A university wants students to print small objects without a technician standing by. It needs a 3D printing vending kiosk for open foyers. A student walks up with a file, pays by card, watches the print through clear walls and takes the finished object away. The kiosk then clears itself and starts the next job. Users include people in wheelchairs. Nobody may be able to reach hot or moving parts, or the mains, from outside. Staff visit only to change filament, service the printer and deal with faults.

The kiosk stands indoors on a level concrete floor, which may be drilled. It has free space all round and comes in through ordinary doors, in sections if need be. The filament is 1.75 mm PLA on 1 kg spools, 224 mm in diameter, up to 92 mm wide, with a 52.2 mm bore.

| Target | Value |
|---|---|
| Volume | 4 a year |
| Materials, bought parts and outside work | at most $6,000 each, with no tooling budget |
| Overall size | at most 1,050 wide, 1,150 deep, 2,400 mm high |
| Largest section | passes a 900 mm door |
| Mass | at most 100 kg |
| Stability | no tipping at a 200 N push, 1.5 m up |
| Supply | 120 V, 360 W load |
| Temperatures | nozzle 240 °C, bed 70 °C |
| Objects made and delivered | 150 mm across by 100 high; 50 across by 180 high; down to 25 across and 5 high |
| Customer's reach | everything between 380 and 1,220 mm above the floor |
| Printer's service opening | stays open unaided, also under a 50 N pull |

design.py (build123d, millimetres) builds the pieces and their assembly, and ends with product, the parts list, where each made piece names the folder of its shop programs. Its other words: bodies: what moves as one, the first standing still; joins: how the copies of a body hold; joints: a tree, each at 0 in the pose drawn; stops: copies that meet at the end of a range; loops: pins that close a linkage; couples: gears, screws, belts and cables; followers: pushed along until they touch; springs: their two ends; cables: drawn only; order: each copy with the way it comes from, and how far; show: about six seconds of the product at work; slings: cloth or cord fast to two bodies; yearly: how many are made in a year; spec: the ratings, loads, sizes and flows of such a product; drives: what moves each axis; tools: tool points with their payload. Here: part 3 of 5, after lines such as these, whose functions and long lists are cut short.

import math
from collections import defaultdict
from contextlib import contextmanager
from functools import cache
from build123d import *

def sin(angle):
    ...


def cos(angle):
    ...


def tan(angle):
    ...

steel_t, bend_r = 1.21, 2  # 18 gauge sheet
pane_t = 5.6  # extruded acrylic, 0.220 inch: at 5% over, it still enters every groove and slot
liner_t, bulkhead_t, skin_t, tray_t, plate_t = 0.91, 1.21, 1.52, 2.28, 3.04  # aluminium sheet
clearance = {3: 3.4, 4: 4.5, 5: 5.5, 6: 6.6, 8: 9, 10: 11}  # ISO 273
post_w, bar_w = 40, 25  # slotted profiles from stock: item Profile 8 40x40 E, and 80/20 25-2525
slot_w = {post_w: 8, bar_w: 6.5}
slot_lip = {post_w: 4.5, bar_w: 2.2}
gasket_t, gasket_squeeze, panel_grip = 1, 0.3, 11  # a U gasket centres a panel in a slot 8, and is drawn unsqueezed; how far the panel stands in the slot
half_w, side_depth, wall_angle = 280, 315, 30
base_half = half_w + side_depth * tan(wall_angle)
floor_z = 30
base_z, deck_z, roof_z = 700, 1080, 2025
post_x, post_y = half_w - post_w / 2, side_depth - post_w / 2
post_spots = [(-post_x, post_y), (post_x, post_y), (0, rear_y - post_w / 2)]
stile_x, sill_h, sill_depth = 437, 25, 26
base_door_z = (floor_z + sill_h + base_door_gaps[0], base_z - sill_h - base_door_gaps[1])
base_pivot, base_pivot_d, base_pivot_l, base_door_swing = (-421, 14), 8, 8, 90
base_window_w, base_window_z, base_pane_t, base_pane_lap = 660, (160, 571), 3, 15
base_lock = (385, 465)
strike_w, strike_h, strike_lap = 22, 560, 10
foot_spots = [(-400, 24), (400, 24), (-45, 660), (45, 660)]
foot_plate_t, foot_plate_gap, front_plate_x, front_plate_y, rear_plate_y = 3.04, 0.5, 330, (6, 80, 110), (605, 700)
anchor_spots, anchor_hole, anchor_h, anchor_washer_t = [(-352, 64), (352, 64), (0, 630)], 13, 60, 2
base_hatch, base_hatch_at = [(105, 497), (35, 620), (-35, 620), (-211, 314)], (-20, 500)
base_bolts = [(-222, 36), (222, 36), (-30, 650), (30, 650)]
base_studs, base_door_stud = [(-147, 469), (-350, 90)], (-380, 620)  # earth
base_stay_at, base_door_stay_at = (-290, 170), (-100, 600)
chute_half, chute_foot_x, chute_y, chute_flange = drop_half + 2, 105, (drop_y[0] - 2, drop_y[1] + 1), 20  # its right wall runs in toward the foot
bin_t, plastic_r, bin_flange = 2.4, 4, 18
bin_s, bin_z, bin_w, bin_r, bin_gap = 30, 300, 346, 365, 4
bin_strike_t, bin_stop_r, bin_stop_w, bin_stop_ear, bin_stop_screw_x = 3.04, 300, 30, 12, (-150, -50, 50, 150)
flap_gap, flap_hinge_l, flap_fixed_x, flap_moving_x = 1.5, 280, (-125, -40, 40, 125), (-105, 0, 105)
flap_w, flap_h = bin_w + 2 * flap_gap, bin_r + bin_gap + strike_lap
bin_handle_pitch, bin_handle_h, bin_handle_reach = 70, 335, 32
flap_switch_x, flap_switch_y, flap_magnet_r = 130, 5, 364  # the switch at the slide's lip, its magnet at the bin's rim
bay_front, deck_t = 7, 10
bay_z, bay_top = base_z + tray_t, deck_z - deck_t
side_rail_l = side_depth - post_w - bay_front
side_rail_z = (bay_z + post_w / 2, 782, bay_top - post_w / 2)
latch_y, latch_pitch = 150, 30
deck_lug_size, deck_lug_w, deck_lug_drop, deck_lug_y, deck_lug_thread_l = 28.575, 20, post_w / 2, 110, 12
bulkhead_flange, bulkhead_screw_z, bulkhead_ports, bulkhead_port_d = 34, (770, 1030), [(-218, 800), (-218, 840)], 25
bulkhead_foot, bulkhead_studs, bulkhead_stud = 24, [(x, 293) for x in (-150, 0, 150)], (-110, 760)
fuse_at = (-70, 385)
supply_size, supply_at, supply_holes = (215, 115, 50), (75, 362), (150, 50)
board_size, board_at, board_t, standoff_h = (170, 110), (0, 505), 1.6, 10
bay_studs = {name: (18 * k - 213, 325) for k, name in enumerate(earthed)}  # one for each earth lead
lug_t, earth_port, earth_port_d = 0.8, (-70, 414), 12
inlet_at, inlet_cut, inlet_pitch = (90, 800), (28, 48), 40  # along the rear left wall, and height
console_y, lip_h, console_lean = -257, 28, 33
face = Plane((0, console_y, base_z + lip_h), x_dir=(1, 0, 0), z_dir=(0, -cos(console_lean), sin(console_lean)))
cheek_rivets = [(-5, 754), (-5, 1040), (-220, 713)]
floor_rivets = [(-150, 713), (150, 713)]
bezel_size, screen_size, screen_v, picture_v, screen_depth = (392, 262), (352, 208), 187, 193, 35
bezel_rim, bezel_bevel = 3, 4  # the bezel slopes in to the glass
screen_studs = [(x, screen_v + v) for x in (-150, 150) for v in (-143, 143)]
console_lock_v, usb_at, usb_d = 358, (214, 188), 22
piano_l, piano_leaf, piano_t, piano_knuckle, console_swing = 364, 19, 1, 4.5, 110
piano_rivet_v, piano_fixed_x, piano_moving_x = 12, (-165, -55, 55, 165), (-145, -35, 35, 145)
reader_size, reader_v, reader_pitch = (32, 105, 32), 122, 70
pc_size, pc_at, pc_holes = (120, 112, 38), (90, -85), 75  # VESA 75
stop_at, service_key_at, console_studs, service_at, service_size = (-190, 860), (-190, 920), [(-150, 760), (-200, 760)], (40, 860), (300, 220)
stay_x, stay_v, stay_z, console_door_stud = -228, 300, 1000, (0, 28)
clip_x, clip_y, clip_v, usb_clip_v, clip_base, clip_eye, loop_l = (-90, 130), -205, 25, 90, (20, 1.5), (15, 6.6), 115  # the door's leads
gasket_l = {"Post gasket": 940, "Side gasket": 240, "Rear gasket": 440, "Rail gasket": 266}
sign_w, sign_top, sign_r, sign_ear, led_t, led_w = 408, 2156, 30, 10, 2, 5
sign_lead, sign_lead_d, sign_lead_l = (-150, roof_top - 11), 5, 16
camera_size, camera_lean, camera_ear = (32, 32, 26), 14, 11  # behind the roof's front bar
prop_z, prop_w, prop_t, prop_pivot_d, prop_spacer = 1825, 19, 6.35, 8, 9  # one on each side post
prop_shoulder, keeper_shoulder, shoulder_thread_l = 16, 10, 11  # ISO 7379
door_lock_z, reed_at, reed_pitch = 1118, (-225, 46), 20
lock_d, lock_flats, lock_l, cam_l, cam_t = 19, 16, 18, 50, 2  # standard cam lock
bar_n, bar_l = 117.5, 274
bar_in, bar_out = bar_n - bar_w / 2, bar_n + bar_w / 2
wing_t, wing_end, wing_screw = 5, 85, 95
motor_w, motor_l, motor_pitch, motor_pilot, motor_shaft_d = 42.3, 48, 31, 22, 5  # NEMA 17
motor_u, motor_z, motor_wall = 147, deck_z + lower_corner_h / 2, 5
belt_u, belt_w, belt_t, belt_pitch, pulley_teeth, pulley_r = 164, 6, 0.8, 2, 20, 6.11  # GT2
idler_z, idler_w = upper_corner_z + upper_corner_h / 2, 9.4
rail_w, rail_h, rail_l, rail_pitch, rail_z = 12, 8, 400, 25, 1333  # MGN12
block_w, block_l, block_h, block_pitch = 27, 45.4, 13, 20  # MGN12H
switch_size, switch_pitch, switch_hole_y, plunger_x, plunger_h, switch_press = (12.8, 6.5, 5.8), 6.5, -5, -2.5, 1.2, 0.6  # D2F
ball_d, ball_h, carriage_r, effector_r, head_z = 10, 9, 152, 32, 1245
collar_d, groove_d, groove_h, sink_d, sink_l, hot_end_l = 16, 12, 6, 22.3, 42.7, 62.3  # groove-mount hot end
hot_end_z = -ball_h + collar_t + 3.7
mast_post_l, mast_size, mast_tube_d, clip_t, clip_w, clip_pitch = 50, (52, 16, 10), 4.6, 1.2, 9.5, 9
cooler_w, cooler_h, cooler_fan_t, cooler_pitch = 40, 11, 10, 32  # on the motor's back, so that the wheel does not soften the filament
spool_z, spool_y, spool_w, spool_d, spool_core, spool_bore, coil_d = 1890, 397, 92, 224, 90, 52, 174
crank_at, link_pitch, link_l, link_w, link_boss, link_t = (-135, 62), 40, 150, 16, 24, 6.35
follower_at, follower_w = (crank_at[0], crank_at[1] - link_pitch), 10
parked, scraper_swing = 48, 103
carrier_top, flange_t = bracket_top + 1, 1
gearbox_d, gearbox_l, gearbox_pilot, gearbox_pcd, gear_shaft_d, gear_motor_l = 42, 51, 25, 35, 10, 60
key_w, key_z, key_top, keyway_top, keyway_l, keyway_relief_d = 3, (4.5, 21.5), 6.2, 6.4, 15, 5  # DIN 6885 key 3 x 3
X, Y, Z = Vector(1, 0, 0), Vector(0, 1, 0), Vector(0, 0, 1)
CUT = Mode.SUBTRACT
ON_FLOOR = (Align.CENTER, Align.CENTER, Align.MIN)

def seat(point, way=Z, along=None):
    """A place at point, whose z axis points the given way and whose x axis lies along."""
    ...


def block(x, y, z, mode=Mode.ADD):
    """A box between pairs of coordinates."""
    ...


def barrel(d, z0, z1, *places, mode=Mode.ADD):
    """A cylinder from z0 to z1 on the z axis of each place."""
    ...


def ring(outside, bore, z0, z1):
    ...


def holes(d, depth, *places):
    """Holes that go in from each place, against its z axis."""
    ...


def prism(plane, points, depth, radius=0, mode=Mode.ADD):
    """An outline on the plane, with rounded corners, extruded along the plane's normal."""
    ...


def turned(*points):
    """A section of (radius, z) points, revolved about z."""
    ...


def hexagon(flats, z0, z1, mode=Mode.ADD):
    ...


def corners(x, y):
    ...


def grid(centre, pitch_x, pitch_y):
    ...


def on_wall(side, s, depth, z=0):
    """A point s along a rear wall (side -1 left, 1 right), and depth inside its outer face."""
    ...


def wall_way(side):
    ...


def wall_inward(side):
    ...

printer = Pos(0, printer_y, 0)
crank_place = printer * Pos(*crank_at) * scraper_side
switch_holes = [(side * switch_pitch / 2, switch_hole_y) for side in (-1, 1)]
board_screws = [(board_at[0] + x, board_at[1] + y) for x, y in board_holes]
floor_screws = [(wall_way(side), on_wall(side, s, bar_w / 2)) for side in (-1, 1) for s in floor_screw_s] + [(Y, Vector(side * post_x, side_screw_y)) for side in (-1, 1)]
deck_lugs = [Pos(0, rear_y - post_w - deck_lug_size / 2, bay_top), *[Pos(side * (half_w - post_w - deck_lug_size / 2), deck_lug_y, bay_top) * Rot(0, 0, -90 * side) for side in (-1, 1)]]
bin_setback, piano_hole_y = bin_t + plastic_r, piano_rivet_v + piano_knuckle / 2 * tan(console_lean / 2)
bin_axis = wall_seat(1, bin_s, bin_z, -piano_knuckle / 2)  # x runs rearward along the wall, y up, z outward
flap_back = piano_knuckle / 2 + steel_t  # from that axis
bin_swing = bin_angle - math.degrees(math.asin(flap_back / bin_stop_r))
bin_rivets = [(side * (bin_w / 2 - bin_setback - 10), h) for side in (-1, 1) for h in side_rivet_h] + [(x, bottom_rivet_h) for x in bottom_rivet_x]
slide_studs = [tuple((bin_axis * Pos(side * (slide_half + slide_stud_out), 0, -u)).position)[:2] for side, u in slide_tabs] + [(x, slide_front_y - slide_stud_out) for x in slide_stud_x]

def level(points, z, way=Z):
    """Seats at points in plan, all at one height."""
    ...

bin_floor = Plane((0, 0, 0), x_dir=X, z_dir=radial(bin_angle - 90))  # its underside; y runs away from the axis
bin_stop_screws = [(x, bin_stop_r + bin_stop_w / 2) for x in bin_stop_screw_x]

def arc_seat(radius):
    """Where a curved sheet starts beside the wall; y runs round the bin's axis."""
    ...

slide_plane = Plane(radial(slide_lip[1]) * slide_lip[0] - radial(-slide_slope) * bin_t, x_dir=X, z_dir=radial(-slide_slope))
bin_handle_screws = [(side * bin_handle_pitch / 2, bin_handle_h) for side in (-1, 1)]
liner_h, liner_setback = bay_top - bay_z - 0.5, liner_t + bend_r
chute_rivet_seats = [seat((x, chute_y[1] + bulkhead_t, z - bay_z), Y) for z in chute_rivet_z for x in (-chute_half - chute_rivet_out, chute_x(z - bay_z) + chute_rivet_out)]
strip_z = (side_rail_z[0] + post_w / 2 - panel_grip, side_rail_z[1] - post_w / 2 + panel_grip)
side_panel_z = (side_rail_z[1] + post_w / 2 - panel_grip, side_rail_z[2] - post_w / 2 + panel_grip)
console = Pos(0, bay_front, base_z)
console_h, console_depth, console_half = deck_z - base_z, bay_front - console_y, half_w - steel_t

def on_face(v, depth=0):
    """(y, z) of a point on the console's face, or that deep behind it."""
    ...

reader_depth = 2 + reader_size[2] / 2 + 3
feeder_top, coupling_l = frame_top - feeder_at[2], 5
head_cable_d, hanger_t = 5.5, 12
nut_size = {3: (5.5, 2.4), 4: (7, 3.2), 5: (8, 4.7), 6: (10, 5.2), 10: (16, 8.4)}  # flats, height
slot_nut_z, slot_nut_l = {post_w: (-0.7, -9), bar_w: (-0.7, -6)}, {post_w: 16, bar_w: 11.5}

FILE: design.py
@cache
def make_slot_nut(d, size=bar_w):
    """A hammer nut, turned home in a slot that runs along x; z = 0 is the profile's face."""
    neck, lip, wing, (top, bottom) = slot_w[size] / 2 - 0.15, -slot_lip[size], slot_nut_l[size] / 2, slot_nut_z[size]
    with BuildPart() as nut:
        turned((d / 2, top), (neck, top), (neck, lip), (wing, lip), (wing, bottom + 1.6), (wing - 1.65, bottom), (d / 2, bottom))
        block((-neck - 0.05, neck + 0.05), (-wing - 1, wing + 1), (bottom, top), Mode.INTERSECT)
    return nut.part


@cache
def make_gasket(length, leg=panel_grip):
    """Grips a panel's edge that lies along x, and fills a slot 8; its nose points along y."""
    half, grip = slot_w[post_w] / 2 - 0.05, pane_t / 2 - gasket_squeeze
    section = [(0, grip), (-leg, grip), (-leg, half), (0, half), (gasket_t, half - gasket_t)]
    with BuildPart() as gasket:
        prism(Plane.YZ, section + [(y, -z) for y, z in reversed(section)], length)
    return gasket.part


@cache
def make_pin(d, length):
    with BuildPart() as pin:
        turned((0, 0), (0.4 * d, 0), (d / 2, 0.1 * d), (d / 2, length - 0.1 * d), (0.4 * d, length), (0, length))
    return pin.part


@cache
def make_stud():
    with BuildPart() as stud:
        turned((0, 0), (2, 0), (2, 11.5), (1.55, 12), (0, 12))
    return stud.part


@cache
def make_rivet(d, grip):
    head = [(0.875 * d, 0), (0.75 * d, 0.3 * d), (0.45 * d, 0.52 * d), (0, 0.6 * d)]
    with BuildPart() as rivet:
        turned((d / 2, 0), *head, *[(r, -grip - z) for r, z in reversed(head)], (d / 2, -grip))
    return rivet.part


def race(bore, outside):
    return bore + 0.32 * (outside - bore)


@cache
def make_inner_ring(bore, outside, width):
    with BuildPart() as part:
        ring(race(bore, outside), bore, 0, width)
    return part.part


@cache
def make_outer_ring(bore, outside, width, flange=0):
    inside, shield = race(bore, outside) / 2 + 0.05, 0.41 * outside
    rim = [(outside / 2 + flange, 0), (outside / 2 + flange, flange), (outside / 2, flange)] if flange else [(outside / 2, 0)]
    with BuildPart() as part:
        turned((inside, 0.3), (shield, 0.3), (shield, 0), *rim, (outside / 2, width), (shield, width), (shield, width - 0.3), (inside, width - 0.3))
    return part.part


@cache
def make_magnet(d, length):
    with BuildPart() as magnet:
        barrel(d, 0, length)
        chamfer(magnet.edges().filter_by(GeomType.CIRCLE), 0.2)
    return magnet.part


# ================================================================ Bought units of the housing


@cache
def make_levelling_foot():
    with BuildPart() as foot:
        turned((0, 0), (20, 0), (20, 6), (8, 12), (5, 12), (5, 50), (0, 50))
        hexagon(13, 12, 18)
    return foot.part

@cache
def make_floor_anchor():
    with BuildPart() as anchor:
        turned((0, 0), (5, 0), (5, anchor_h - 1), (4, anchor_h), (0, anchor_h))
    return anchor.part


@cache
def make_door_pivot():
    """A shoulder screw, from the face that its shoulder bears on."""
    with BuildPart() as screw:
        turned((0, -9), (3, -9), (3, 0), (base_pivot_d / 2, 0), (base_pivot_d / 2, base_pivot_l), (6.5, base_pivot_l), (6.5, base_pivot_l + 4), (0, base_pivot_l + 4))
        hexagon(4, base_pivot_l + 1, base_pivot_l + 4, CUT)
    return screw.part


@cache
def make_prop_pivot(length):
    """A shoulder screw, from the face that its shoulder bears on."""
    with BuildPart() as screw:
        turned((0, -shoulder_thread_l), (3, -shoulder_thread_l), (3, 0), (prop_pivot_d / 2, 0), (prop_pivot_d / 2, length), (6.5, length), (6.5, length + 5.5), (0, length + 5.5))
        hexagon(4, length + 2, length + 5.5, CUT)
    return screw.part


def lock_barrel(head_d, head_h):
    turned((0, 0), (head_d / 2, 0), (head_d / 2, head_h - 2), (head_d / 2 - 2, head_h), (0, head_h))
    with BuildSketch() as sketch:
        Circle(lock_d / 2)
        Rectangle(lock_flats, lock_d, mode=Mode.INTERSECT)
    extrude(sketch.sketch, 0.2 - lock_l)
    barrel(13.1, -lock_l, head_h, mode=CUT)
    barrel(15.1, head_h - 2, head_h, mode=CUT)


def lock_core(head_h):
    barrel(13, -lock_l, head_h)
    barrel(15, head_h - 1.9, head_h)
    block((-3, 3), (-3, 3), (-lock_l, 0.1 - lock_l - cam_t))
    barrel(4, -lock_l - cam_t, 8 - lock_l, mode=CUT)


@cache
def make_lock_housing():
    with BuildPart() as housing:
        lock_barrel(26, 9)
    return housing.part


@cache
def make_lock_plug():
    with BuildPart() as plug:
        lock_core(9)
        block((-4, 4), (-1, 1), (2, 9), CUT)
    return plug.part


@cache
def make_handle_rose():
    with BuildPart() as housing:
        lock_barrel(54, 10)
    return housing.part


@cache
def make_t_handle():
    with BuildPart() as handle:
        lock_core(10)
        barrel(15, 10, 28)
        with BuildSketch(Plane.XY.offset(26)):
            SlotOverall(96, 18, rotation=90)
        extrude(amount=10)
        fillet(handle.edges().group_by(Axis.Z)[-1], 3)
    return handle.part


@cache
def make_lock_cam(offset):
    """Reaches along x; an offset cam comes back toward the door."""
    line = [(-8, -lock_l), (15, -lock_l), (30, offset - lock_l), (cam_l, offset - lock_l)] if offset else [(-8, -lock_l), (cam_l, -lock_l)]
    with BuildPart() as cam:
        prism(Plane.XZ.offset(-8), line + [(x + (0.8 if 0 < x < cam_l else 0), z - cam_t) for x, z in reversed(line)], 16)
        block((-3.05, 3.05), (-3.05, 3.05), (-lock_l, -lock_l - cam_t), CUT)
    return cam.part


@cache
def make_section_latch():
    """A butterfly latch on the top rail, whose hook draws the deck down; z points out of the rail, y up."""
    reach = deck_z - side_rail_z[2]
    with BuildPart() as latch:
        prism(Plane.XY, corners((-45, 45), (-17, 17)), 3, 3)
        prism(Plane.YZ.offset(-14), [(8, 3), (reach, 3), (reach, -7), (reach + 2, -7), (reach + 2, 5), (8, 5)], 28)
        prism(Plane.XZ.offset(-14), [(-14, 5), (14, 5), (34, 12), (34, 24), (-34, 24), (-34, 12)], 2.5)
        barrel(14, 3, 12, (-30, -8))
        holes(clearance[5], 3, (-latch_pitch / 2, 0, 3), (latch_pitch / 2, 0, 3))
    return latch.part


def piano_half(length, own, rivets):
    """A leaf along x with every second knuckle."""
    pitch, r = length / 13, piano_knuckle / 2
    block((-length / 2, length / 2), (r + 0.4, piano_leaf), (-r, piano_t - r))
    for k in range(own, 13, 2):
        x = (k * pitch - length / 2 + 0.15, (k + 1) * pitch - length / 2 - 0.15)
        barrel(piano_knuckle, *x, seat((0, 0, 0), X))
        block(x, (0, r + 0.4), (-r, piano_t - r))
    holes(3.1, r, *[(x, piano_hole_y) for x in rivets])


@cache
def make_piano_fixed(length, rivets):
    with BuildPart() as leaf:
        piano_half(length, 0, rivets)
        barrel(2.2, 1 - length / 2, length / 2 - 1, seat((0, 0, 0), X))
    return leaf.part


@cache
def make_piano_moving(length, rivets):
    with BuildPart() as leaf:
        piano_half(length, 1, rivets)
        barrel(2.3, -length / 2, length / 2, seat((0, 0, 0), X), mode=CUT)
    return leaf.part


@cache
def make_screen():
    with BuildPart() as screen:
        with BuildSketch():
            RectangleRounded(*bezel_size, 2)
        extrude(amount=-screen_depth)
        with BuildSketch(Plane.XY.offset(-steel_t)):
            RectangleRounded(340, bezel_size[1] + 40, 4)
            with Locations(*[(x, v - screen_v) for x, v in screen_studs]):
                Circle(clearance[4] / 2, mode=CUT)
        extrude(amount=-1.5)
        with BuildSketch():
            Rectangle(bezel_size[0] - 2 * bezel_rim, bezel_size[1] - 2 * bezel_rim)
        with BuildSketch(Plane.XY.offset(-bezel_bevel)) as picture:
            with Locations((0, picture_v - screen_v)):
                Rectangle(*screen_size)
        loft(ruled=True, mode=CUT)
        extrude(picture.sketch, -2, mode=CUT)
    return screen.part


@cache
def make_screen_glass():
    with BuildPart() as glass:
        Box(screen_size[0] - 3, screen_size[1] - 3, 1.5, align=ON_FLOOR)
    return glass.part


@cache
def make_usb_socket():
    with BuildPart() as socket:
        turned((0, -24), (usb_d / 2, -24), (usb_d / 2, 0), (14.5, 0), (14.5, 4), (13, 4), (13, 13), (12, 14), (0, 14))
        block((-6.3, 6.3), (-2.6, 2.6), (3, 14), CUT)  # USB A
    return socket.part


@cache
def make_service_stop():
    with BuildPart() as button:
        turned((0, -38), (usb_d / 2, -38), (usb_d / 2, 0), (14.5, 0), (14.5, 8), (9, 8), (9, 16), (16, 18), (16, 24), (10, 28), (0, 28))
    return button.part


@cache
def make_service_key():
    with BuildPart() as switch:
        turned((0, -38), (usb_d / 2, -38), (usb_d / 2, 0), (14.5, 0), (14.5, 8), (9, 10), (9, 16), (0, 16))
        block((-1, 1), (-4, 4), (6, 16), CUT)
    return switch.part


@cache
def make_cable_clip():
    """Stuck on XY; its springy hook holds leads that run along x."""
    (base, t), (wide, high) = clip_base, clip_eye
    hook = [(-wide / 2, t), (-wide / 2, t + high), (wide / 2, t + high), (wide / 2, t + 2), (wide / 2 + t, t + 3), (wide / 2 + t, 2 * t + high), (-wide / 2 - t, 2 * t + high), (-wide / 2 - t, t)]
    with BuildPart() as clip:
        prism(Plane.XY, corners((-base / 2, base / 2), (-base / 2, base / 2)), t, 2)
        prism(Plane.YZ.offset(-4), hook, 8)
    return clip.part


@cache
def make_card_reader():
    """Its back lies on XY; cards are swiped along y, from the +x side."""
    deep, long, high = reader_size
    with BuildPart() as reader:
        Box(deep, long, high, align=ON_FLOOR)
        fillet(reader.edges().filter_by(Axis.Z), 4)
        block((-6, deep / 2), (-long / 2, long / 2), (high / 2 + 2, high / 2 + 3.6), CUT)
        holes(3, 8, *level([(0, -reader_pitch / 2), (0, reader_pitch / 2)], 0, -Z))
    return reader.part


@cache
def make_computer():
    with BuildPart() as computer:
        prism(Plane.XY, corners((-pc_size[0] / 2, pc_size[0] / 2), (-pc_size[1] / 2, pc_size[1] / 2)), pc_size[2], 10)
        with Locations((0, -pc_size[1] / 2, pc_size[2] / 2)), GridLocations(8, 0, 10, 1):
            Box(3, 4, 22, mode=CUT)
        holes(4, 7, *level(grid((0, 0), pc_holes, pc_holes), 0, -Z))
    return computer.part


@cache
def make_power_supply():
    long, wide, high = supply_size
    with BuildPart() as supply:
        Box(long, wide, high, align=ON_FLOOR)
        block((-long / 2, 16 - long / 2), (-wide / 2, wide / 2), (24, high), CUT)  # the covered terminal strip
        with Locations((50, 0, high)), GridLocations(7, 0, 8, 1):
            Box(3.5, 54, 4, mode=CUT)
        holes(4, 6, *level(grid((0, 0), *supply_holes), 0, -Z))
    return supply.part


@cache
def make_mains_inlet():
    with BuildPart() as inlet:
        prism(Plane.XY, corners((-25, 25), (-29, 29)), 3, 4)
        block((0.3 - inlet_cut[0] / 2, inlet_cut[0] / 2 - 0.3), (0.3 - inlet_cut[1] / 2, inlet_cut[1] / 2 - 0.3), (-32, 0))
        prism(Plane.XY.offset(-14), [(-12, -22), (12, -22), (12, -11), (7, -5.5), (-7, -5.5), (-12, -11)], 17, mode=CUT)  # IEC C14
        block((-10, 10), (10, 23), (3, 7))  # rocker
        block((-12, 12), (-3, 6), (3, 4))  # fuse drawer
        holes(clearance[3], 3, (-inlet_pitch / 2, 0, 3), (inlet_pitch / 2, 0, 3))
    return inlet.part


@cache
def make_fan(width, thick, pitch, hole):
    with BuildPart() as fan:
        with BuildSketch():
            RectangleRounded(width, width, width / 16)
            Circle(0.47 * width, mode=CUT)
            Circle(0.2 * width)
            with PolarLocations(0.33 * width, 7):
                Rectangle(0.32 * width, 0.03 * width, rotation=20)
            with GridLocations(pitch, pitch, 2, 2):
                Circle(hole / 2, mode=CUT)
        extrude(amount=thick)
    return fan.part


@cache
def make_cooler_sink():
    """A finned plate with the four pins that hold its fan."""
    with BuildPart() as sink:
        Box(cooler_w, cooler_w, 2, align=ON_FLOOR)
        with GridLocations(cooler_pitch / 7, 0, 8, 1):
            Box(1.2, cooler_w, cooler_h, align=ON_FLOOR)
        pins, top = grid((0, 0), cooler_pitch, cooler_pitch), cooler_h + cooler_fan_t
        barrel(3, 0, top, *pins)
        barrel(5, top, top + 1.5, *pins)
    return sink.part


@cache
def make_earth_lug():
    with BuildPart() as terminal:
        barrel(9, 0, lug_t)
        block((0, 8), (-2, 2), (0, lug_t))
        block((7, 17), (-2, 2), (0, 4))
        barrel(4.3, 0, lug_t, mode=CUT)
    return terminal.part


@cache
def make_grommet(hole, t):
    r = hole / 2
    with BuildPart() as grommet:
        turned((r - 2, -2), (r, -2), (r + 0.6, 0), (r, 0), (r, t), (r + 1.5, t), (r + 1.5, t + 2), (r - 2, t + 2))
    return grommet.part


@cache
def make_edge_trim():
    """Grips a sheet's edge that lies along x."""
    half, long = steel_t / 2, service_size[0] - 40
    with BuildPart() as trim:
        prism(Plane.YZ.offset(-long / 2), corners((-2.5, 2.5), (-6, 2)), long, 0.8)
        block((-long / 2, long / 2), (0.05 - half, half - 0.05), (-6, 0), CUT)
    return trim.part


@cache
def make_console_fuse():
    """Drawn from the hole in its foot."""
    with BuildPart() as holder:
        prism(Plane.XY, corners((-7, 7), (-42, 7)), 3, 3)
        block((-7, 7), (-42, -10), (3, 34))
        holes(clearance[4], 3, (0, 0, 3))
    return holder.part


@cache
def make_lead_bush():
    with BuildPart() as bush:
        turned((1.5, -13), (sign_lead_d / 2 + 0.03, -13), (sign_lead_d / 2 + 0.03, 0), (3.5, 0), (3.5, 1), (1.5, 1))
    return bush.part


stay_ends = (seat((stay_x, bay_front - steel_t, stay_z), -Y, -Z), face.location * seat((stay_x, stay_v, -steel_t), -Z, -Y))
base_stay_ends = (seat((*base_stay_at, base_z - steel_t), -Z, -Y), seat((base_door_stay_at[0], steel_t, base_door_stay_at[1]), Y, -X))
stay_sag, base_stay_sag = 285, 225


def cord(ends, *through):
    """A cord with an eye at each end, which hangs in a loop while its door is shut; drawn from the first eye."""
    eyes = [ends[0].inverse() * end for end in ends]
    a, b = [(eye * Pos(16, 0, 2)).position for eye in eyes]
    with BuildLine() as wire:
        Spline(a, *through, b, tangents=[Plane(eyes[0]).x_dir, -Plane(eyes[1]).x_dir])
    with BuildSketch(Plane(a, z_dir=X)) as section:
        Circle(1.5)
    sweep(section.sketch, wire.line)
    with Locations(*eyes):
        add(make_earth_lug())


@cache
def make_door_stay():
    with BuildPart() as stay:
        cord(stay_ends, (120, 0, 10), (stay_sag - 40, 0, 32), (stay_sag, 0, 62), (stay_sag - 40, 0, 92))
    return stay.part


@cache
def make_base_stay():
    with BuildPart() as stay:
        cord(base_stay_ends, (60, -10, 80), (100, -70, base_stay_sag), (130, -130, 150))
    return stay.part


@cache
def make_led_strip(length):
    with BuildPart() as strip:
        Box(length, led_w, led_t, align=ON_FLOOR)
    return strip.part


camera_screw = seat((camera_size[0] / 2 + camera_ear, 0, 0), Y, X)


@cache
def make_camera():
    """Its back lies on XZ. It looks down on the bed and into the chute."""
    wide, deep, high = camera_size
    rise = deep * tan(camera_lean)
    with BuildPart() as camera:
        prism(Plane.YZ.offset(-wide / 2), [(0, -high / 2), (deep, rise - high / 2), (deep, high / 2), (0, high / 2)], wide)
        barrel(14, 0, 6, seat((0, deep / 2, (rise - high) / 2), (0, sin(camera_lean), -cos(camera_lean))))
        block((0, wide / 2 + 2 * camera_ear), (0, 3), (-10, 10))
        barrel(clearance[5], 0, 3, camera_screw, mode=CUT)
    return camera.part


@cache
def make_light_strip():
    with BuildPart() as strip:
        Box(bar_l - 24, 10, 0.6, align=ON_FLOOR)
        with GridLocations(16.7, 0, 15, 1):
            Box(5, 5, led_t, align=ON_FLOOR)
    return strip.part


@cache
def make_door_switch():
    with BuildPart() as switch:
        block((-14, 14), (-5, 5), (0, switch_size[2]))
        block((-7, 7), (-5, 5), (0, 14))
        holes(2.4, 6, *level([(-reed_pitch / 2, 0), (reed_pitch / 2, 0)], 6))
    return switch.part


@cache
def make_door_magnet():
    with BuildPart() as magnet:
        Box(20, 6, 10, align=(Align.CENTER, Align.MIN, Align.MIN))
    return magnet.part


# ================================================================ Bought units of the printer

motor_holes = grid((0, 0), motor_pitch, motor_pitch)
gearbox_holes = [(gearbox_pcd / 2 * cos(45 + 90 * k), gearbox_pcd / 2 * sin(45 + 90 * k)) for k in range(4)]


def motor_case(z, length):
    """A NEMA 17 frame below z, with its plug on the -x side."""
    with BuildSketch(Plane.XY.offset(z)) as sketch:
        Rectangle(motor_w, motor_w)
        chamfer(sketch.vertices(), 4)
    extrude(sketch.sketch, -length)
    block((-motor_w / 2 - 5, -motor_w / 2), (-8, 8), (z - length, z - length + 9))


@cache
def make_motor():
    with BuildPart() as motor:
        motor_case(0, motor_l)
        barrel(motor_pilot, 0, 2)
        barrel(motor_shaft_d + 0.06, 4 - motor_l, 2, mode=CUT)
        holes(3, 4.5, *motor_holes)
    return motor.part


@cache
def make_motor_shaft():
    with BuildPart() as shaft:
        barrel(motor_shaft_d, 4.1 - motor_l, 24)
        block((-3, 3), (2, 3), (5, 24), CUT)
    return shaft.part


@cache
def make_gear_motor():
    with BuildPart() as motor:
        barrel(gearbox_d, -gearbox_l, 0)
        barrel(gearbox_pilot, 0, 2)
        motor_case(-gearbox_l, gear_motor_l)
        barrel(gear_shaft_d + 0.06, -25, 2, mode=CUT)
        holes(3, 8, *gearbox_holes)
    return motor.part


@cache
def make_gear_motor_shaft():
    with BuildPart() as shaft:
        barrel(gear_shaft_d, -24.9, 22)
        block((0, key_top), (-key_w / 2, key_w / 2), key_z)  # it comes with its key
    return shaft.part


pulley_hub, pulley_face = 7.5, 7.4


def toothed_rim(z0, z1):
    with BuildSketch(Plane.XY.offset(z0)) as sketch:
        Circle(pulley_r)
        with PolarLocations(pulley_r - 0.15, pulley_teeth, 9):
            Circle(0.58, mode=CUT)
    extrude(sketch.sketch, z1 - z0)


@cache
def make_pulley():
    """Drawn from the middle of its teeth."""
    with BuildPart() as pulley:
        toothed_rim(-pulley_face / 2, pulley_face / 2)
        barrel(16, -pulley_face / 2 - pulley_hub, -pulley_face / 2)
        barrel(16, pulley_face / 2, pulley_face / 2 + 1.1)
        barrel(motor_shaft_d, -12, 5, mode=CUT)
        holes(3, 8, seat((0, 8, -pulley_face / 2 - pulley_hub / 2), Y))
    return pulley.part


@cache
def make_idler():
    with BuildPart() as idler:
        toothed_rim(-3.3, 3.3)
        barrel(18, 3.3, 4.3)
        barrel(18, -4.3, -3.3)
        barrel(7.06, -5, 5, mode=CUT)
    return idler.part


@cache
def make_belt():
    """Drawn from the motor's axis."""
    with BuildPart() as belt:
        with BuildSketch(Plane.YZ):
            with Locations((0, (idler_z - motor_z) / 2)):
                SlotCenterToCenter(idler_z - motor_z, 2 * (pulley_r + belt_t), rotation=90)
                SlotCenterToCenter(idler_z - motor_z, 2 * pulley_r, rotation=90, mode=CUT)
        extrude(amount=belt_w / 2, both=True)
    return belt.part


rail_holes = [rail_pitch / 2 + k * rail_pitch for k in range(rail_l // rail_pitch)]


def rail_outline(grow):
    half = [(rail_w / 2 + grow, 0), (rail_w / 2 + grow, 4.5), (rail_w / 2 - 0.8 + grow, 5.5), (rail_w / 2 + grow, 6.5), (rail_w / 2 + grow, rail_h + grow)]
    return half + [(-y, z) for y, z in reversed(half)]


@cache
def make_rail():
    """Lies on XY, along x."""
    with BuildPart() as rail:
        prism(Plane.YZ, rail_outline(0), rail_l)
        with Locations(*[(x, 0, rail_h) for x in rail_holes]):
            CounterBoreHole(1.75, 3, 4.5, rail_h)
    return rail.part


@cache
def make_rail_block():
    with BuildPart() as part:
        block((-block_l / 2, block_l / 2), (-block_w / 2, block_w / 2), (3, block_h))
        prism(Plane.YZ.offset(-block_l / 2), rail_outline(0.04), block_l, mode=CUT)
        holes(3, 4, *level(grid((0, 0), block_pitch, block_pitch), block_h))
    return part.part


@cache
def make_end_switch():
    """Drawn from the middle of the face that its plunger stands on, which looks along y."""
    long, high, thick = switch_size
    with BuildPart() as switch:
        block((-long / 2, long / 2), (-high, 0), (-thick / 2, thick / 2))
        block((plunger_x - 1.05, plunger_x + 1.05), (-3, 0), (-1.25, 1.25), CUT)
        holes(2.1, thick, *level(switch_holes, thick / 2))
    return switch.part


@cache
def make_switch_plunger():
    with BuildPart() as plunger:
        block((plunger_x - 1, plunger_x + 1), (-1.8, plunger_h), (-1.2, 1.2))
    return plunger.part


@cache
def make_ball_stud():
    with BuildPart() as stud:
        turned((0, -6), (2, -6), (2, 0), (2.4, 0), (2.4, ball_h), (0, ball_h))
        hexagon(7, 0, 2.2)
        with Locations((0, 0, ball_h)):
            Sphere(ball_d / 2)
    return stud.part


block_top, block_high = -sink_l - 2.1, 11.5
heater_seat, thermistor_seat = seat((0, 7.5, block_top - 7), X), seat((0, 13, block_top - 3), X)


@cache
def make_heat_sink():
    """The hot end's parts are drawn from its top."""
    neck = 3.7 + groove_h
    with BuildPart() as sink:
        turned((0, 0), (collar_d / 2, 0), (collar_d / 2, -3.7), (groove_d / 2, -3.7), (groove_d / 2, -neck), (collar_d / 2, -neck), (collar_d / 2, -neck - 3), (4.5, -neck - 3), (4.5, -sink_l), (0, -sink_l))
        for k in range(11):
            barrel(sink_d, 2.5 * k - sink_l, 2.5 * k + 1 - sink_l)
        barrel(4.1, -sink_l, 0, mode=CUT)
        holes(6, coupling_l + 2, (0, 0))
        holes(7, 15, seat((0, 0, -sink_l), -Z))
    return sink.part


@cache
def make_heat_break():
    with BuildPart() as tube:
        turned((1, 15 - sink_l), (3.5, 15 - sink_l), (3.5, -sink_l), (1.4, -sink_l), (1.4, block_top), (3, block_top), (3, block_top - 5), (1, block_top - 5))
    return tube.part


@cache
def make_heater_block():
    with BuildPart() as part:
        block((-8, 8), (-4.5, 15.5), (block_top - block_high, block_top))
        holes(6, block_high, (0, 0, block_top))
        barrel(6, -8, 8, heater_seat, mode=CUT)
        barrel(3, -8, 8, thermistor_seat, mode=CUT)
    return part.part


@cache
def make_nozzle():
    tip = -hot_end_l
    with BuildPart() as nozzle:
        turned((0, block_top - 5), (3, block_top - 5), (3, tip + 2), (2, tip + 2), (0.5, tip), (0, tip))
        hexagon(7, tip + 2, tip + 5)
        barrel(2, tip + 2, block_top, mode=CUT)
        barrel(0.4, tip, tip + 2, mode=CUT)
    return nozzle.part


@cache
def make_cartridge(d, length):
    with BuildPart() as cartridge:
        barrel(d, -length / 2, length / 2)
    return cartridge.part


@cache
def make_board_post(length):
    with BuildPart() as post:
        hexagon(5, 0, length)
        barrel(3, -5.5, 0)
        holes(3, 7, (0, 0, length))
    return post.part


p_clip_eye = seat((0, 0, head_cable_d / 2 + clip_t), Y)


@cache
def make_p_clip():
    """Lies on XY, round a cable that runs along y."""
    with BuildPart() as clip:
        barrel(head_cable_d + 2 * clip_t, -clip_w / 2, clip_w / 2, p_clip_eye)
        block((0, clip_pitch + 4.5), (-clip_w / 2, clip_w / 2), (0, 2 * clip_t))
        barrel(head_cable_d, -clip_w / 2, clip_w / 2, p_clip_eye, mode=CUT)
        holes(3.2, 2 * clip_t, (clip_pitch, 0, 2 * clip_t))
    return clip.part


@cache
def make_tube_coupling():
    with BuildPart() as coupling:
        barrel(6, -coupling_l, 0)
        hexagon(10, 0, 7)
        barrel(8, 7, 11)
        barrel(4.1, -coupling_l, 11, mode=CUT)
    return coupling.part


@cache
def make_spool():
    with BuildPart() as spool:
        turned((spool_bore / 2 + 0.1, 0), (spool_d / 2, 0), (spool_d / 2, 3), (spool_core / 2, 3), (spool_core / 2, spool_w - 3), (spool_d / 2, spool_w - 3), (spool_d / 2, spool_w), (spool_bore / 2 + 0.1, spool_w))
    return spool.part


@cache
def make_disc(d, thick):
    with BuildPart() as disc:
        barrel(d, 0, thick)
    return disc.part


# ================================================================ Where every copy lies, in the order of assembly

places, bodies, joins, joints, stops, slings, screw_sizes = defaultdict(list), {"frame": []}, [], [], [], [], {}
benches = [[]]  # the steps of the product, and of the groups that are being built aside


def copy_of(piece, place, body="frame"):
    places[piece].append(place)
    name = f"{piece}-{len(places[piece])}"
    bodies.setdefault(body, []).append(name)
    return name


def direction(place, way=Z):
    return (place * Pos(Vector(way))).position - place.position


def own(place, way):
    """A direction of the product in the axes of a place."""
    return direction(place.inverse(), way)


def step(names, way, travel, then=(), **more):
    """Copies that come from a way; then holds the further moves, from their place outward."""
    way = Vector(way).normalized()
    benches[-1].append({"put": names, **({"path": [way * travel, *then]} if then else {"from": way, "travel": travel}), **more})


def put(piece, place, way=Z, travel=60, body="frame", **more):
    """One copy, which comes from the given way, in its own axes."""
    name = copy_of(piece, place, body)
    step([name], direction(place, way), travel, **more)
    return name


def put_all(piece, seats, travel=30, body="frame", way=Z, **more):
    """Like copies; those that come from one side go in together."""
    names, by_way = [copy_of(piece, place, body) for place in seats], defaultdict(list)
    for name, place in zip(names, seats):
        by_way[tuple(round(v, 6) + 0 for v in direction(place, way))].append(name)
    for world, together in by_way.items():
        step(together, world, travel, **more)
    return names


def put_unit(parts, way, travel):
    """The parts of one bought unit, each as (piece, place, body); the way is in the first one's axes."""
    names = [copy_of(*part) for part in parts]
    step(names, direction(parts[0][1], way), travel)
    return names


@contextmanager
def aside(name, way, travel, **more):
    """What is put within is built as a group, which then comes from the given way."""
    benches.append([])
    yield
    steps = benches.pop()
    benches[-1].append({"group": name, "steps": steps})
    step(["@" + name], way, travel, **more)


def screws(kind, d, length, seats, grip=0, body="frame", **more):
    """Screws whose heads bear grip above their seats."""
    piece = f"{kind} {'' if kind == 'Tapping screw' else 'M'}{d}x{length}"
    screw_sizes[piece] = (kind, d, length)
    return put_all(piece, [place * Pos(0, 0, grip) for place in seats], length + 2, body, **more)


def slot_nuts(seats, d=5, size=bar_w, **more):
    """Hammer nuts drop into the slot and are turned home."""
    for place in seats:
        put(f"Slot {'8 ' if size == post_w else ''}nut M{d}", place, travel=12, turn={"at": place.position, "axis": direction(place), "angle": 90}, **more)


@contextmanager
def bolted(kind, length, seats, grip, d=5, size=bar_w, **more):
    """What is put within is screwed to slot nuts at the seats, in a profile of that size."""
    slot_nuts(seats, d, size)
    yield
    screws(kind, d, length, seats, grip, **more)


def glazed(piece, place, travel, *gaskets):
    """A panel that comes from above with its gaskets on. Each is (piece, x, y, angle): where it starts on the panel's edge, and the way it runs."""
    with aside(f"{piece.lower()} {len(places[piece]) + 1}", Z, travel):
        panel = put(piece, place)
        joins.extend([put(gasket, place * Pos(x, y, pane_t / 2) * Rot(0, 0, angle), Y, 15), panel, "clamp"] for gasket, x, y, angle in gaskets)
    return panel


def pressed(piece, seats, into, body="frame", way=Z, travel=16):
    names = put_all(piece, seats, travel, body, way)
    joins.extend([name, into, "press"] for name in names)
    return names


def joint(name, kind, on, place, way=Z, **more):
    joints.append({"name": name, "type": kind, "on": on, "moves": name, "at": place.position, "axis": direction(place, way), **more})


def end_stops(name, *ends):
    stops.extend({"joint": name, "at": at, "between": [a, b]} for at, a, b in ends)


def lock(name, place, door, grip, turn, housing="Lock housing", plug="Lock plug"):
    """A cam lock in a door; its cam will point turn degrees from the place's x axis. It opens a quarter turn to the left."""
    core = place * Rot(0, 0, turn)
    put_unit([(housing, place, door), (plug, core, name)], Z, 40)
    put("Lock nut", place * seat((0, 0, -grip), -Z, Y), travel=25, body=door)
    joint(name, "hinge", door, place, range=[0, 90])
    return name, core


def lock_cam(piece, name, core, **more):
    put(piece, core, -Z, 6, name, **more)
    screws("Button screw", 4, 8, [core * seat((0, 0, -lock_l - cam_t), -Z)], body=name, **more)


def stud(place, sheet, t, body="frame"):
    """A flush stud; the place is on the sheet's inner face."""
    return pressed("Clinch stud", [place * Pos(0, 0, -t)], sheet, body, -Z)[0]


def earth_point(place, sheet, t, body="frame"):
    """A stud with the earth lead's terminal under its own nut."""
    stud(place, sheet, t, body)
    for piece, z in (("Lock washer", 0), ("Earth lug", lug_t), ("Nut M4", 2 * lug_t)):
        put(piece, place * Pos(0, 0, z), Z, 14, body)
    return place * Pos(0, 0, lug_t)


def stay(piece, ends, studs, door, lifts, way_out):
    """A cord from the frame to a door, with each eye under a nut."""
    name = copy_of(piece, ends[0])
    benches[-1].append({"put": [name], "in_place": "threaded"})
    for place, pin, body, lift in zip(ends, studs, ("frame", door), lifts):
        put("Nut M4", place * Pos(0, 0, lug_t), Z, lift, body, then=way_out(place * Pos(0, 0, lift)))
        joins.append([name, pin, "linked"])
    slings.append([name, "frame", door])


def end_switch(name, place, lid, pushed=0, press=switch_press):
    """A switch whose screws enter from its lid side (1 or -1)."""
    _, plunger = put_unit([("End switch", place, "frame"), ("Switch plunger", place * Pos(0, -pushed, 0), name)], Z * lid, 15)
    screws("Tapping screw", 2, 12, [place * seat((*hole, lid * switch_size[2] / 2), Z * lid) for hole in switch_holes])
    joint(name, "slide", "frame", place * Pos(plunger_x, 0), Y, range=[pushed - press - 0.05, pushed])
    return plunger


def bearing(name, place, inner, outer, way=Z, travel=15):
    return put_unit([(f"{name} inner ring", place, inner), (f"{name} outer ring", place, outer)], way, travel)


def standing(point, along=X):
    """The place of a panel that stands upright, with its x axis along."""
    return seat(point, along.cross(Z), along)


def wall_rail(side, size, z):
    return seat(on_wall(side, 0, size / 2, z), wall_way(side), wall_inward(side))


def side_panel(side, y, z):
    return standing((side * post_x - pane_t / 2, y, z), Y)


# ---- Base cabinet: TIG welded along its edges, then powder coated
base_floor = put("Base floor", Pos(0, 0, floor_z))
lower_pivot, upper_pivot = seat((*base_pivot, floor_z + sill_h), Z, X), seat((*base_pivot, base_z - sill_h), -Z, X)
plate_z, plate_top = floor_z + steel_t, floor_z + steel_t + foot_plate_t
foot_plates = [*put_all("Front foot plate", [Pos(0, 0, plate_top) * Rot(0, 180, 0), Pos(0, 0, plate_z)], 40, way=Y), put("Rear foot plate", Pos(0, 0, plate_z))]
welds = [(plate, base_floor) for plate in foot_plates]
welds += zip(put_all("Weld nut M10", [Pos(*spot, plate_top) for spot in foot_spots], 30, way=Y), [*foot_plates, foot_plates[2]])
pivot_nuts = [pivot * seat((0, 0, -steel_t), -Z, X) for pivot in (lower_pivot, upper_pivot)]
welds.append((put("Weld nut M6", pivot_nuts[0], own(pivot_nuts[0], Y), 30), base_floor))
wall_places = {side: seat((side * base_half, 0, base_z if side > 0 else floor_z), wall_inward(side), wall_way(side)) for side in (-1, 1)}
base_walls = [put(piece, place, own(place, X * side), 80) for piece, (side, place) in zip(("Base wall", "Bin wall"), wall_places.items())]
door_strike = put("Door strike", standing((stile_x - strike_lap + strike_w / 2, 2 * steel_t, (floor_z + base_z) / 2)), -X, 60)
bin_strike = put("Bin strike", bin_axis * Pos(0, flap_h - strike_lap + strike_w / 2, -flap_back - bin_strike_t), -Z, 10, then=[Z * 60])
with aside("base top", Z, 60):
    base_top = put("Base top", Pos(0, 0, base_z) * Rot(0, 180, 0))
    welds.append((put("Weld nut M6", pivot_nuts[1], own(pivot_nuts[1], Y), 30), base_top))
    welds += [(nut, base_top) for nut in put_all("Weld nut M6", level(base_bolts, base_z - steel_t, -Z))]
welds += [(wall, plate) for wall in base_walls for plate in (base_floor, base_top)] + [tuple(base_walls), (door_strike, base_walls[1]), (bin_strike, base_walls[1])]
joins += [[a, b, "weld"] for a, b in welds]
base_earths = [earth_point(seat((*spot, base_z - steel_t), -Z, way), base_top, steel_t) for spot, way in zip(base_studs, (X, -Y))]
base_stay_studs = [stud(base_stay_ends[0], base_top, steel_t)]
for number, spot in enumerate(foot_spots, 1):
    with aside(f"foot {number}", -Z, 40):
        put("Levelling foot", Pos(*spot))
        put("Nut M10", Pos(*spot, floor_z - nut_size[10][1]), travel=45)
for number, spot in enumerate(anchor_spots, 1):  # a nut from each side, so that the levelled floor is held and not bent
    with aside(f"anchor {number}", -Z, anchor_h):
        put("Floor anchor", Pos(*spot))
        put("Nut M10", Pos(*spot, floor_z - anchor_washer_t - nut_size[10][1]), travel=45)
        put("Washer M10", Pos(*spot, floor_z - anchor_washer_t), travel=45)
put_all("Washer M10", level(anchor_spots, plate_top), 40)
put_all("Nut M10", [Pos(*spot, plate_top + anchor_washer_t) for spot in anchor_spots], 40)


def through_hatch(place):
    """The moves from a place in the base, under slide and bin, and up through the hatch in the top."""
    x, y, z = place.position
    return [Z * (bin_z - 50 - z), Vector(base_hatch_at) - Vector(x, y), Z * base_z]


# ---- Slide and bin: they go in by the door's opening and are lifted into place; the flap is riveted to the bin from outside
slide_stud_seats = level(slide_studs, base_z - steel_t, -Z)
for place in slide_stud_seats:
    stud(place, base_top, steel_t)
flap_switch = bin_axis * slide_plane.location * seat((flap_switch_x, flap_switch_y, 0), -Z, X)
with aside("slide", -Z, 40, then=[-Y * 600]):
    slide = put("Bin slide", bin_axis)
    joins.append([put("Bin hood", bin_axis * arc_seat(bin_r + bin_gap), Z, 80), slide, "glue"])  # solvent cement
    joins.append([put("Door switch", flap_switch, travel=20), slide, "glue"])  # acrylic foam tape
for place in slide_stud_seats:
    put("Wide washer", place * Pos(0, 0, bin_t), travel=40, then=through_hatch(place))
    put("Nut M4", place * Pos(0, 0, bin_t + 1), travel=40, then=through_hatch(place))
under_bin = bin_axis * bin_floor.location
with aside("bin", -Z, 220, then=[-Y * 600]):
    part_bin = put("Bin", bin_axis, body="bin")
    joins.append([put("Bin lid", bin_axis * arc_seat(bin_r - bin_t), Z, 80, "bin"), part_bin, "glue"])  # solvent cement
    bin_stop = put("Bin stop", under_bin * Pos(0, 0, -plate_t), -Z, 20, "bin")
    bin_stop_seats = [under_bin * Pos(*spot, bin_t) for spot in bin_stop_screws]
    put_all("Wide washer", bin_stop_seats, 10, "bin", then=[direction(under_bin, Y) * 80])
    screws("Button screw", 4, 12, bin_stop_seats, 1, "bin", then=[direction(under_bin, Y) * 80])
    put_all("Nut M4", [under_bin * seat((*spot, -plate_t), -Z, X) for spot in bin_stop_screws], 14, "bin")
    joins.append([put("Door magnet", under_bin * seat((flap_switch_x, flap_magnet_r, 0), -Z, X), Z, 20, "bin"), part_bin, "glue"])
flap_place = bin_axis * Pos(0, 0, -piano_knuckle / 2)
with aside("bin flap", -wall_inward(1), 30):
    bin_flap = put("Bin flap", flap_place, body="bin")
    put_unit([("Flap hinge moving", bin_axis, "bin"), ("Flap hinge fixed", bin_axis * Rot(0, 0, 180), "frame")], Z, 30)
    put_all("Rivet 3", [flap_place * Pos(x, piano_hole_y, piano_t) for x in flap_moving_x], 12, "bin")
    put("Bin handle", flap_place * Pos(0, bin_handle_h), travel=20, body="bin")
    screws("Tapping screw", 3.5, 9.5, [flap_place * seat((*spot, -steel_t), -Z) for spot in bin_handle_screws], body="bin")
put_all("Rivet 3", [flap_place * Pos(x, -piano_hole_y, piano_t) for x in flap_fixed_x], 12)
put_all("Bin rivet", [flap_place * Pos(*spot) for spot in bin_rivets], 12, "bin")
joint("bin", "hinge", "frame", bin_axis, X, range=[0, bin_swing], holds_by="hand")
end_stops("bin", (0, bin_flap, bin_strike), (bin_swing, bin_stop, base_walls[1]))

# ---- Base door: its pivots, cam and stay are reached through the hatch in the top
put("Nylon washer", lower_pivot, travel=10)
with aside("base door", -Y, 80):
    base_door = put("Base door", Pos(0, 0, base_door_z[0]), body="base door")
    base_pane = put("Base pane", standing((-base_window_w / 2 - base_pane_lap, steel_t + base_pane_t, base_window_z[0] - base_pane_lap)), -Z, body="base door")
    base_door_earth = earth_point(seat((base_door_stud[0], steel_t, base_door_stud[1]), Y, X), base_door, steel_t, "base door")
    base_stay_studs.append(stud(base_stay_ends[1], base_door, steel_t, "base door"))
    handle = lock("base lock", standing((base_lock[0], 0, base_lock[1])), "base door", steel_t, 0, "Handle rose", "T handle")
joins.append([base_pane, base_door, "glue"])  # acrylic foam tape
for place in (lower_pivot, upper_pivot):
    put("Door pivot", place, travel=16, then=through_hatch(place * Pos(0, 0, 16)))

lock_cam("Offset cam", *handle, then=through_hatch(handle[1] * Pos(0, 0, -lock_l)))
joint("base door", "hinge", "frame", lower_pivot, -Z, range=[0, base_door_swing], after={"base lock": 90})
stay("Base stay", base_stay_ends, base_stay_studs, "base door", (14, 14), through_hatch)

# ---- Equipment bay
with aside("bay", Z, 60):
    put_all("Bay post", level(post_spots, bay_z))
    for side in (-1, 1):
        for z, infill, (low, high) in zip(side_rail_z, ("Bay strip", "Bay side panel", None), (strip_z, side_panel_z, (0, 0))):
            with aside(f"side rail {len(places['Side rail']) + 1}", Z, bay_top - z + 30):  # its screw's head slides down the post's slot
                put("Side rail", seat((side * post_x, bay_front, z), Y, X))
                screws("Button screw", 8, 20, [seat((side * post_x, bay_front + side_rail_l, z), Y)], slot_lip[post_w])
            if infill:
                glazed(infill, side_panel(side, bay_front + 0.1, low), 380, ("Rail gasket", 1, high - low, 0), ("Rail gasket", 1 + gasket_l["Rail gasket"], 0, 180))
        put("Rear rail", wall_rail(side, bar_w, bay_z + bar_w / 2), own(wall_rail(side, bar_w, 0), -wall_inward(side)), 60)
    floor_seats = [seat(point + Z * bay_z, -Z, along) for along, point in floor_screws]
    with bolted("Button screw", 8, floor_seats[:-2], tray_t), bolted("Button screw", 8, floor_seats[-2:], tray_t, size=post_w), aside("bay floor", -Z, 200):
        bay_floor = put("Bay floor", Pos(0, 0, base_z))
        pressed("Standoff", level(board_screws, base_z), bay_floor, way=-Z)
        bay_earths = {name: earth_point(seat((*spot, bay_z), Z, Y), bay_floor, tray_t) for name, spot in bay_studs.items()}
        for place in level(bulkhead_studs, bay_z):
            stud(place, bay_floor, tray_t)
        put("Grommet", Pos(*earth_port, base_z), travel=10)
        stud(Pos(*fuse_at, bay_z), bay_floor, tray_t)
        put("Console fuse", Pos(*fuse_at, bay_z), travel=14)
        put("Nut M4", Pos(*fuse_at, bay_z + 3), travel=14)
        put("Control board", Pos(*board_at, base_z + standoff_h))
        screws("Button screw", 3, 6, level(board_screws, base_z + standoff_h + board_t))
        put("Power supply", Pos(*supply_at, bay_z))
        screws("Button screw", 4, 6, level(grid(supply_at, *supply_holes), base_z, -Z))
    screws("Button screw", 8, 20, level(post_spots, base_z, -Z))
    for place, along in zip(deck_lugs, (Z, X, X)):
        with bolted("Cap screw", 35, [place * seat((0, deck_lug_size / 2, -deck_lug_drop), -Y, along)], deck_lug_size, size=post_w):
            put("Deck lug", place, -Y)
screws("Button screw", 6, 10, level(base_bolts, bay_z))

# ---- Console: cam and stay are reached through the opening in its back
back_face, door_place = standing((0, bay_front - steel_t, 0)), face.location
piano_axis = Vector(0, console_y - piano_knuckle / 2, base_z + lip_h + piano_knuckle / 2 * tan(console_lean / 2))
reader = console * seat((half_w, *on_face(reader_v, reader_depth)), X, face.z_dir)


def through_back(place):
    """The moves from a place in the console out through its back, and up."""
    return [Vector(service_at[0], -30, service_at[1]) - place.position, Y * 130, Z * console_h]


with aside("console", -Y, 80):
    console_back = put("Console back", console)
    console_earths = [earth_point(back_face * Pos(*spot), console_back, steel_t) for spot in console_studs]
    stay_studs = [stud(stay_ends[0], console_back, steel_t)]
    joins.append([put("Edge trim", Pos(service_at[0], bay_front - steel_t / 2, service_at[1] - service_size[1] / 2), travel=12), console_back, "clamp"])
    for piece, spot in (("Service stop", stop_at), ("Service key", service_key_at)):
        put(piece, back_face * Pos(*spot))
        put("Panel nut", back_face * seat((*spot, -steel_t), -Z), travel=45)
    console_floor = put("Console floor", console, -Y)
    floor_clips = [Pos(x, clip_y, base_z + steel_t) for x in clip_x]
    joins += [[clip, console_floor, "glue"] for clip in put_all("Cable clip", floor_clips)]
    put_all("Rivet 4", [seat((x, bay_front, z), Y) for x, z in floor_rivets], 12)
    put("Computer", Pos(*pc_at, base_z + steel_t))
    screws("Button screw", 4, 6, level(grid(pc_at, pc_holes, pc_holes), base_z, -Z))
    put("Left cheek", console, -X)
    with aside("right cheek", X, 60):
        put("Right cheek", console)
        put("Card reader", reader)
        screws("Button screw", 3, 6, [reader * seat((0, side * reader_pitch / 2, -steel_t), -Z) for side in (-1, 1)])
    put_all("Rivet 4", [seat((side * half_w, y, z), X * side) for side in (-1, 1) for y, z in cheek_rivets], 12)
for place in [back_face * Pos(side * post_x, z) for side in (-1, 1) for z in side_rail_z]:
    screws("Button screw", 8, 20, [place], then=[X * (-place.position.X / 8), Z * (service_at[1] - place.position.Z) / 6, -Y * console_depth])
with aside("console door", face.z_dir, 90):
    console_door = put("Console door", door_place, body="console door")
    pressed("Clinch stud", [door_place * seat(spot, -Z) for spot in screen_studs], console_door, "console door", -Z)
    stay_studs.append(stud(stay_ends[1], console_door, steel_t, "console door"))
    console_door_earth = earth_point(door_place * seat((*console_door_stud, -steel_t), -Z, -X), console_door, steel_t, "console door")
    door_clips = [door_place * seat((x, v, -steel_t), -Z, along) for x, v, along in (*[(x, clip_v, X) for x in clip_x], (usb_at[0], usb_clip_v, Y))]
    joins += [[clip, console_door, "glue"] for clip in put_all("Cable clip", door_clips, 20, "console door")]
    put_unit([("Screen", door_place * Pos(0, screen_v), "console door"), ("Screen glass", door_place * Pos(0, picture_v, -bezel_bevel - 2), "console door")], -Z, 50)
    put_all("Nut M4", [door_place * seat((*spot, -steel_t - 1.5), -Z, X) for spot in screen_studs], 40, "console door")
    put("USB socket", door_place * Pos(*usb_at), travel=40, body="console door")
    put("Panel nut", door_place * seat((*usb_at, -steel_t), -Z, Y), travel=40, body="console door")
    console_lock = lock("console lock", door_place * Pos(0, console_lock_v), "console door", steel_t, 90)
    put_unit([("Piano moving", seat(piano_axis, face.z_dir, X), "console door"), ("Piano fixed", seat(piano_axis, -Y, -X), "frame")], Z, 30)
    put_all("Rivet 3", [door_place * Pos(x, piano_rivet_v, piano_t) for x in piano_moving_x], 12, "console door")
put_all("Rivet 3", [seat((x, console_y - piano_t, base_z + lip_h - piano_rivet_v), -Y) for x in piano_fixed_x], 12)
lock_cam("Offset cam", *console_lock, then=through_back(console_lock[1] * Pos(0, 0, -lock_l)))
stay("Door stay", stay_ends, stay_studs, "console door", (14, 50), through_back)
joint("console door", "hinge", "frame", seat(piano_axis), X, range=[0, console_swing], after={"console lock": 90})

# ---- Chute and bulkhead
bulkhead_seats = [seat((side * (half_w - post_w), post_y, z), X * -side, Z) for side in (-1, 1) for z in bulkhead_screw_z]
with bolted("Button screw", 8, bulkhead_seats, bulkhead_t, size=post_w), aside("chute", Z, 380):
    bulkhead = put("Bulkhead", Pos(0, 0, bay_z))
    bulkhead_earth = earth_point(seat((bulkhead_stud[0], chute_y[1] + bulkhead_t, bulkhead_stud[1]), Y, -X), bulkhead, bulkhead_t)
    put("Chute", Pos(0, 0, bay_z), -Y)
    put_all("Chute rivet", [Pos(0, 0, bay_z) * place for place in chute_rivet_seats], 12)
    put_all("Bulkhead grommet", [seat((x, chute_y[1], z), Y) for x, z in bulkhead_ports], 10)
for piece, z in (("Lock washer", bulkhead_t), ("Nut M4", bulkhead_t + lug_t)):
    put_all(piece, level(bulkhead_studs, bay_z + z), 70, then=[Y * 60, Z * liner_h])


# ---- Printer: set screws, ball studs and the scraper's screws go in with thread locker
def bar_seat(side, n, t, z, way):
    return side * seat((n, t, z), way, Y)


def tower_seat(tower, u, z, way):
    return tower * seat((u, 0, z), way, Z)


def bar(side, z, way=X):
    return put("Frame bar", side * seat((bar_n, -bar_l / 2, z), Y, X), way)


def wing_seats(side, levels):
    return [bar_seat(side, bar_in, end * wing_screw, z, -X) for z in levels for end in (-1, 1)]


def motor(name, place, travel=40):
    """A stepper whose shaft is a body of its own."""
    names = put_unit([("Motor", place, "frame"), ("Motor shaft", place, name)], -Z, travel)
    joint(name, "hinge", "frame", place)
    return names


def ball_studs(seats, into, body):
    pressed("Insert M4", seats, into, body, travel=10)
    return put_all("Ball stud", seats, 10, body)


letters, drives, couples, followers, loops = "ABC", [], [], [], []
head = printer * Pos(0, 0, head_z)
hot_end = head * Pos(0, 0, hot_end_z)
crank_shaft = printer * Pos(*crank_at) * Rot(0, 0, parked)
pin_place = crank_place * Rot(0, 0, scraper_swing / 2)
follower_place = printer * Pos(*follower_at) * Rot(0, 0, parked)
carrier_place = Pos((follower_place * Pos(link_l, 0)).position) * Pos(0, 0, carrier_top)
spool_place = seat((0, spool_y, spool_z), Y)
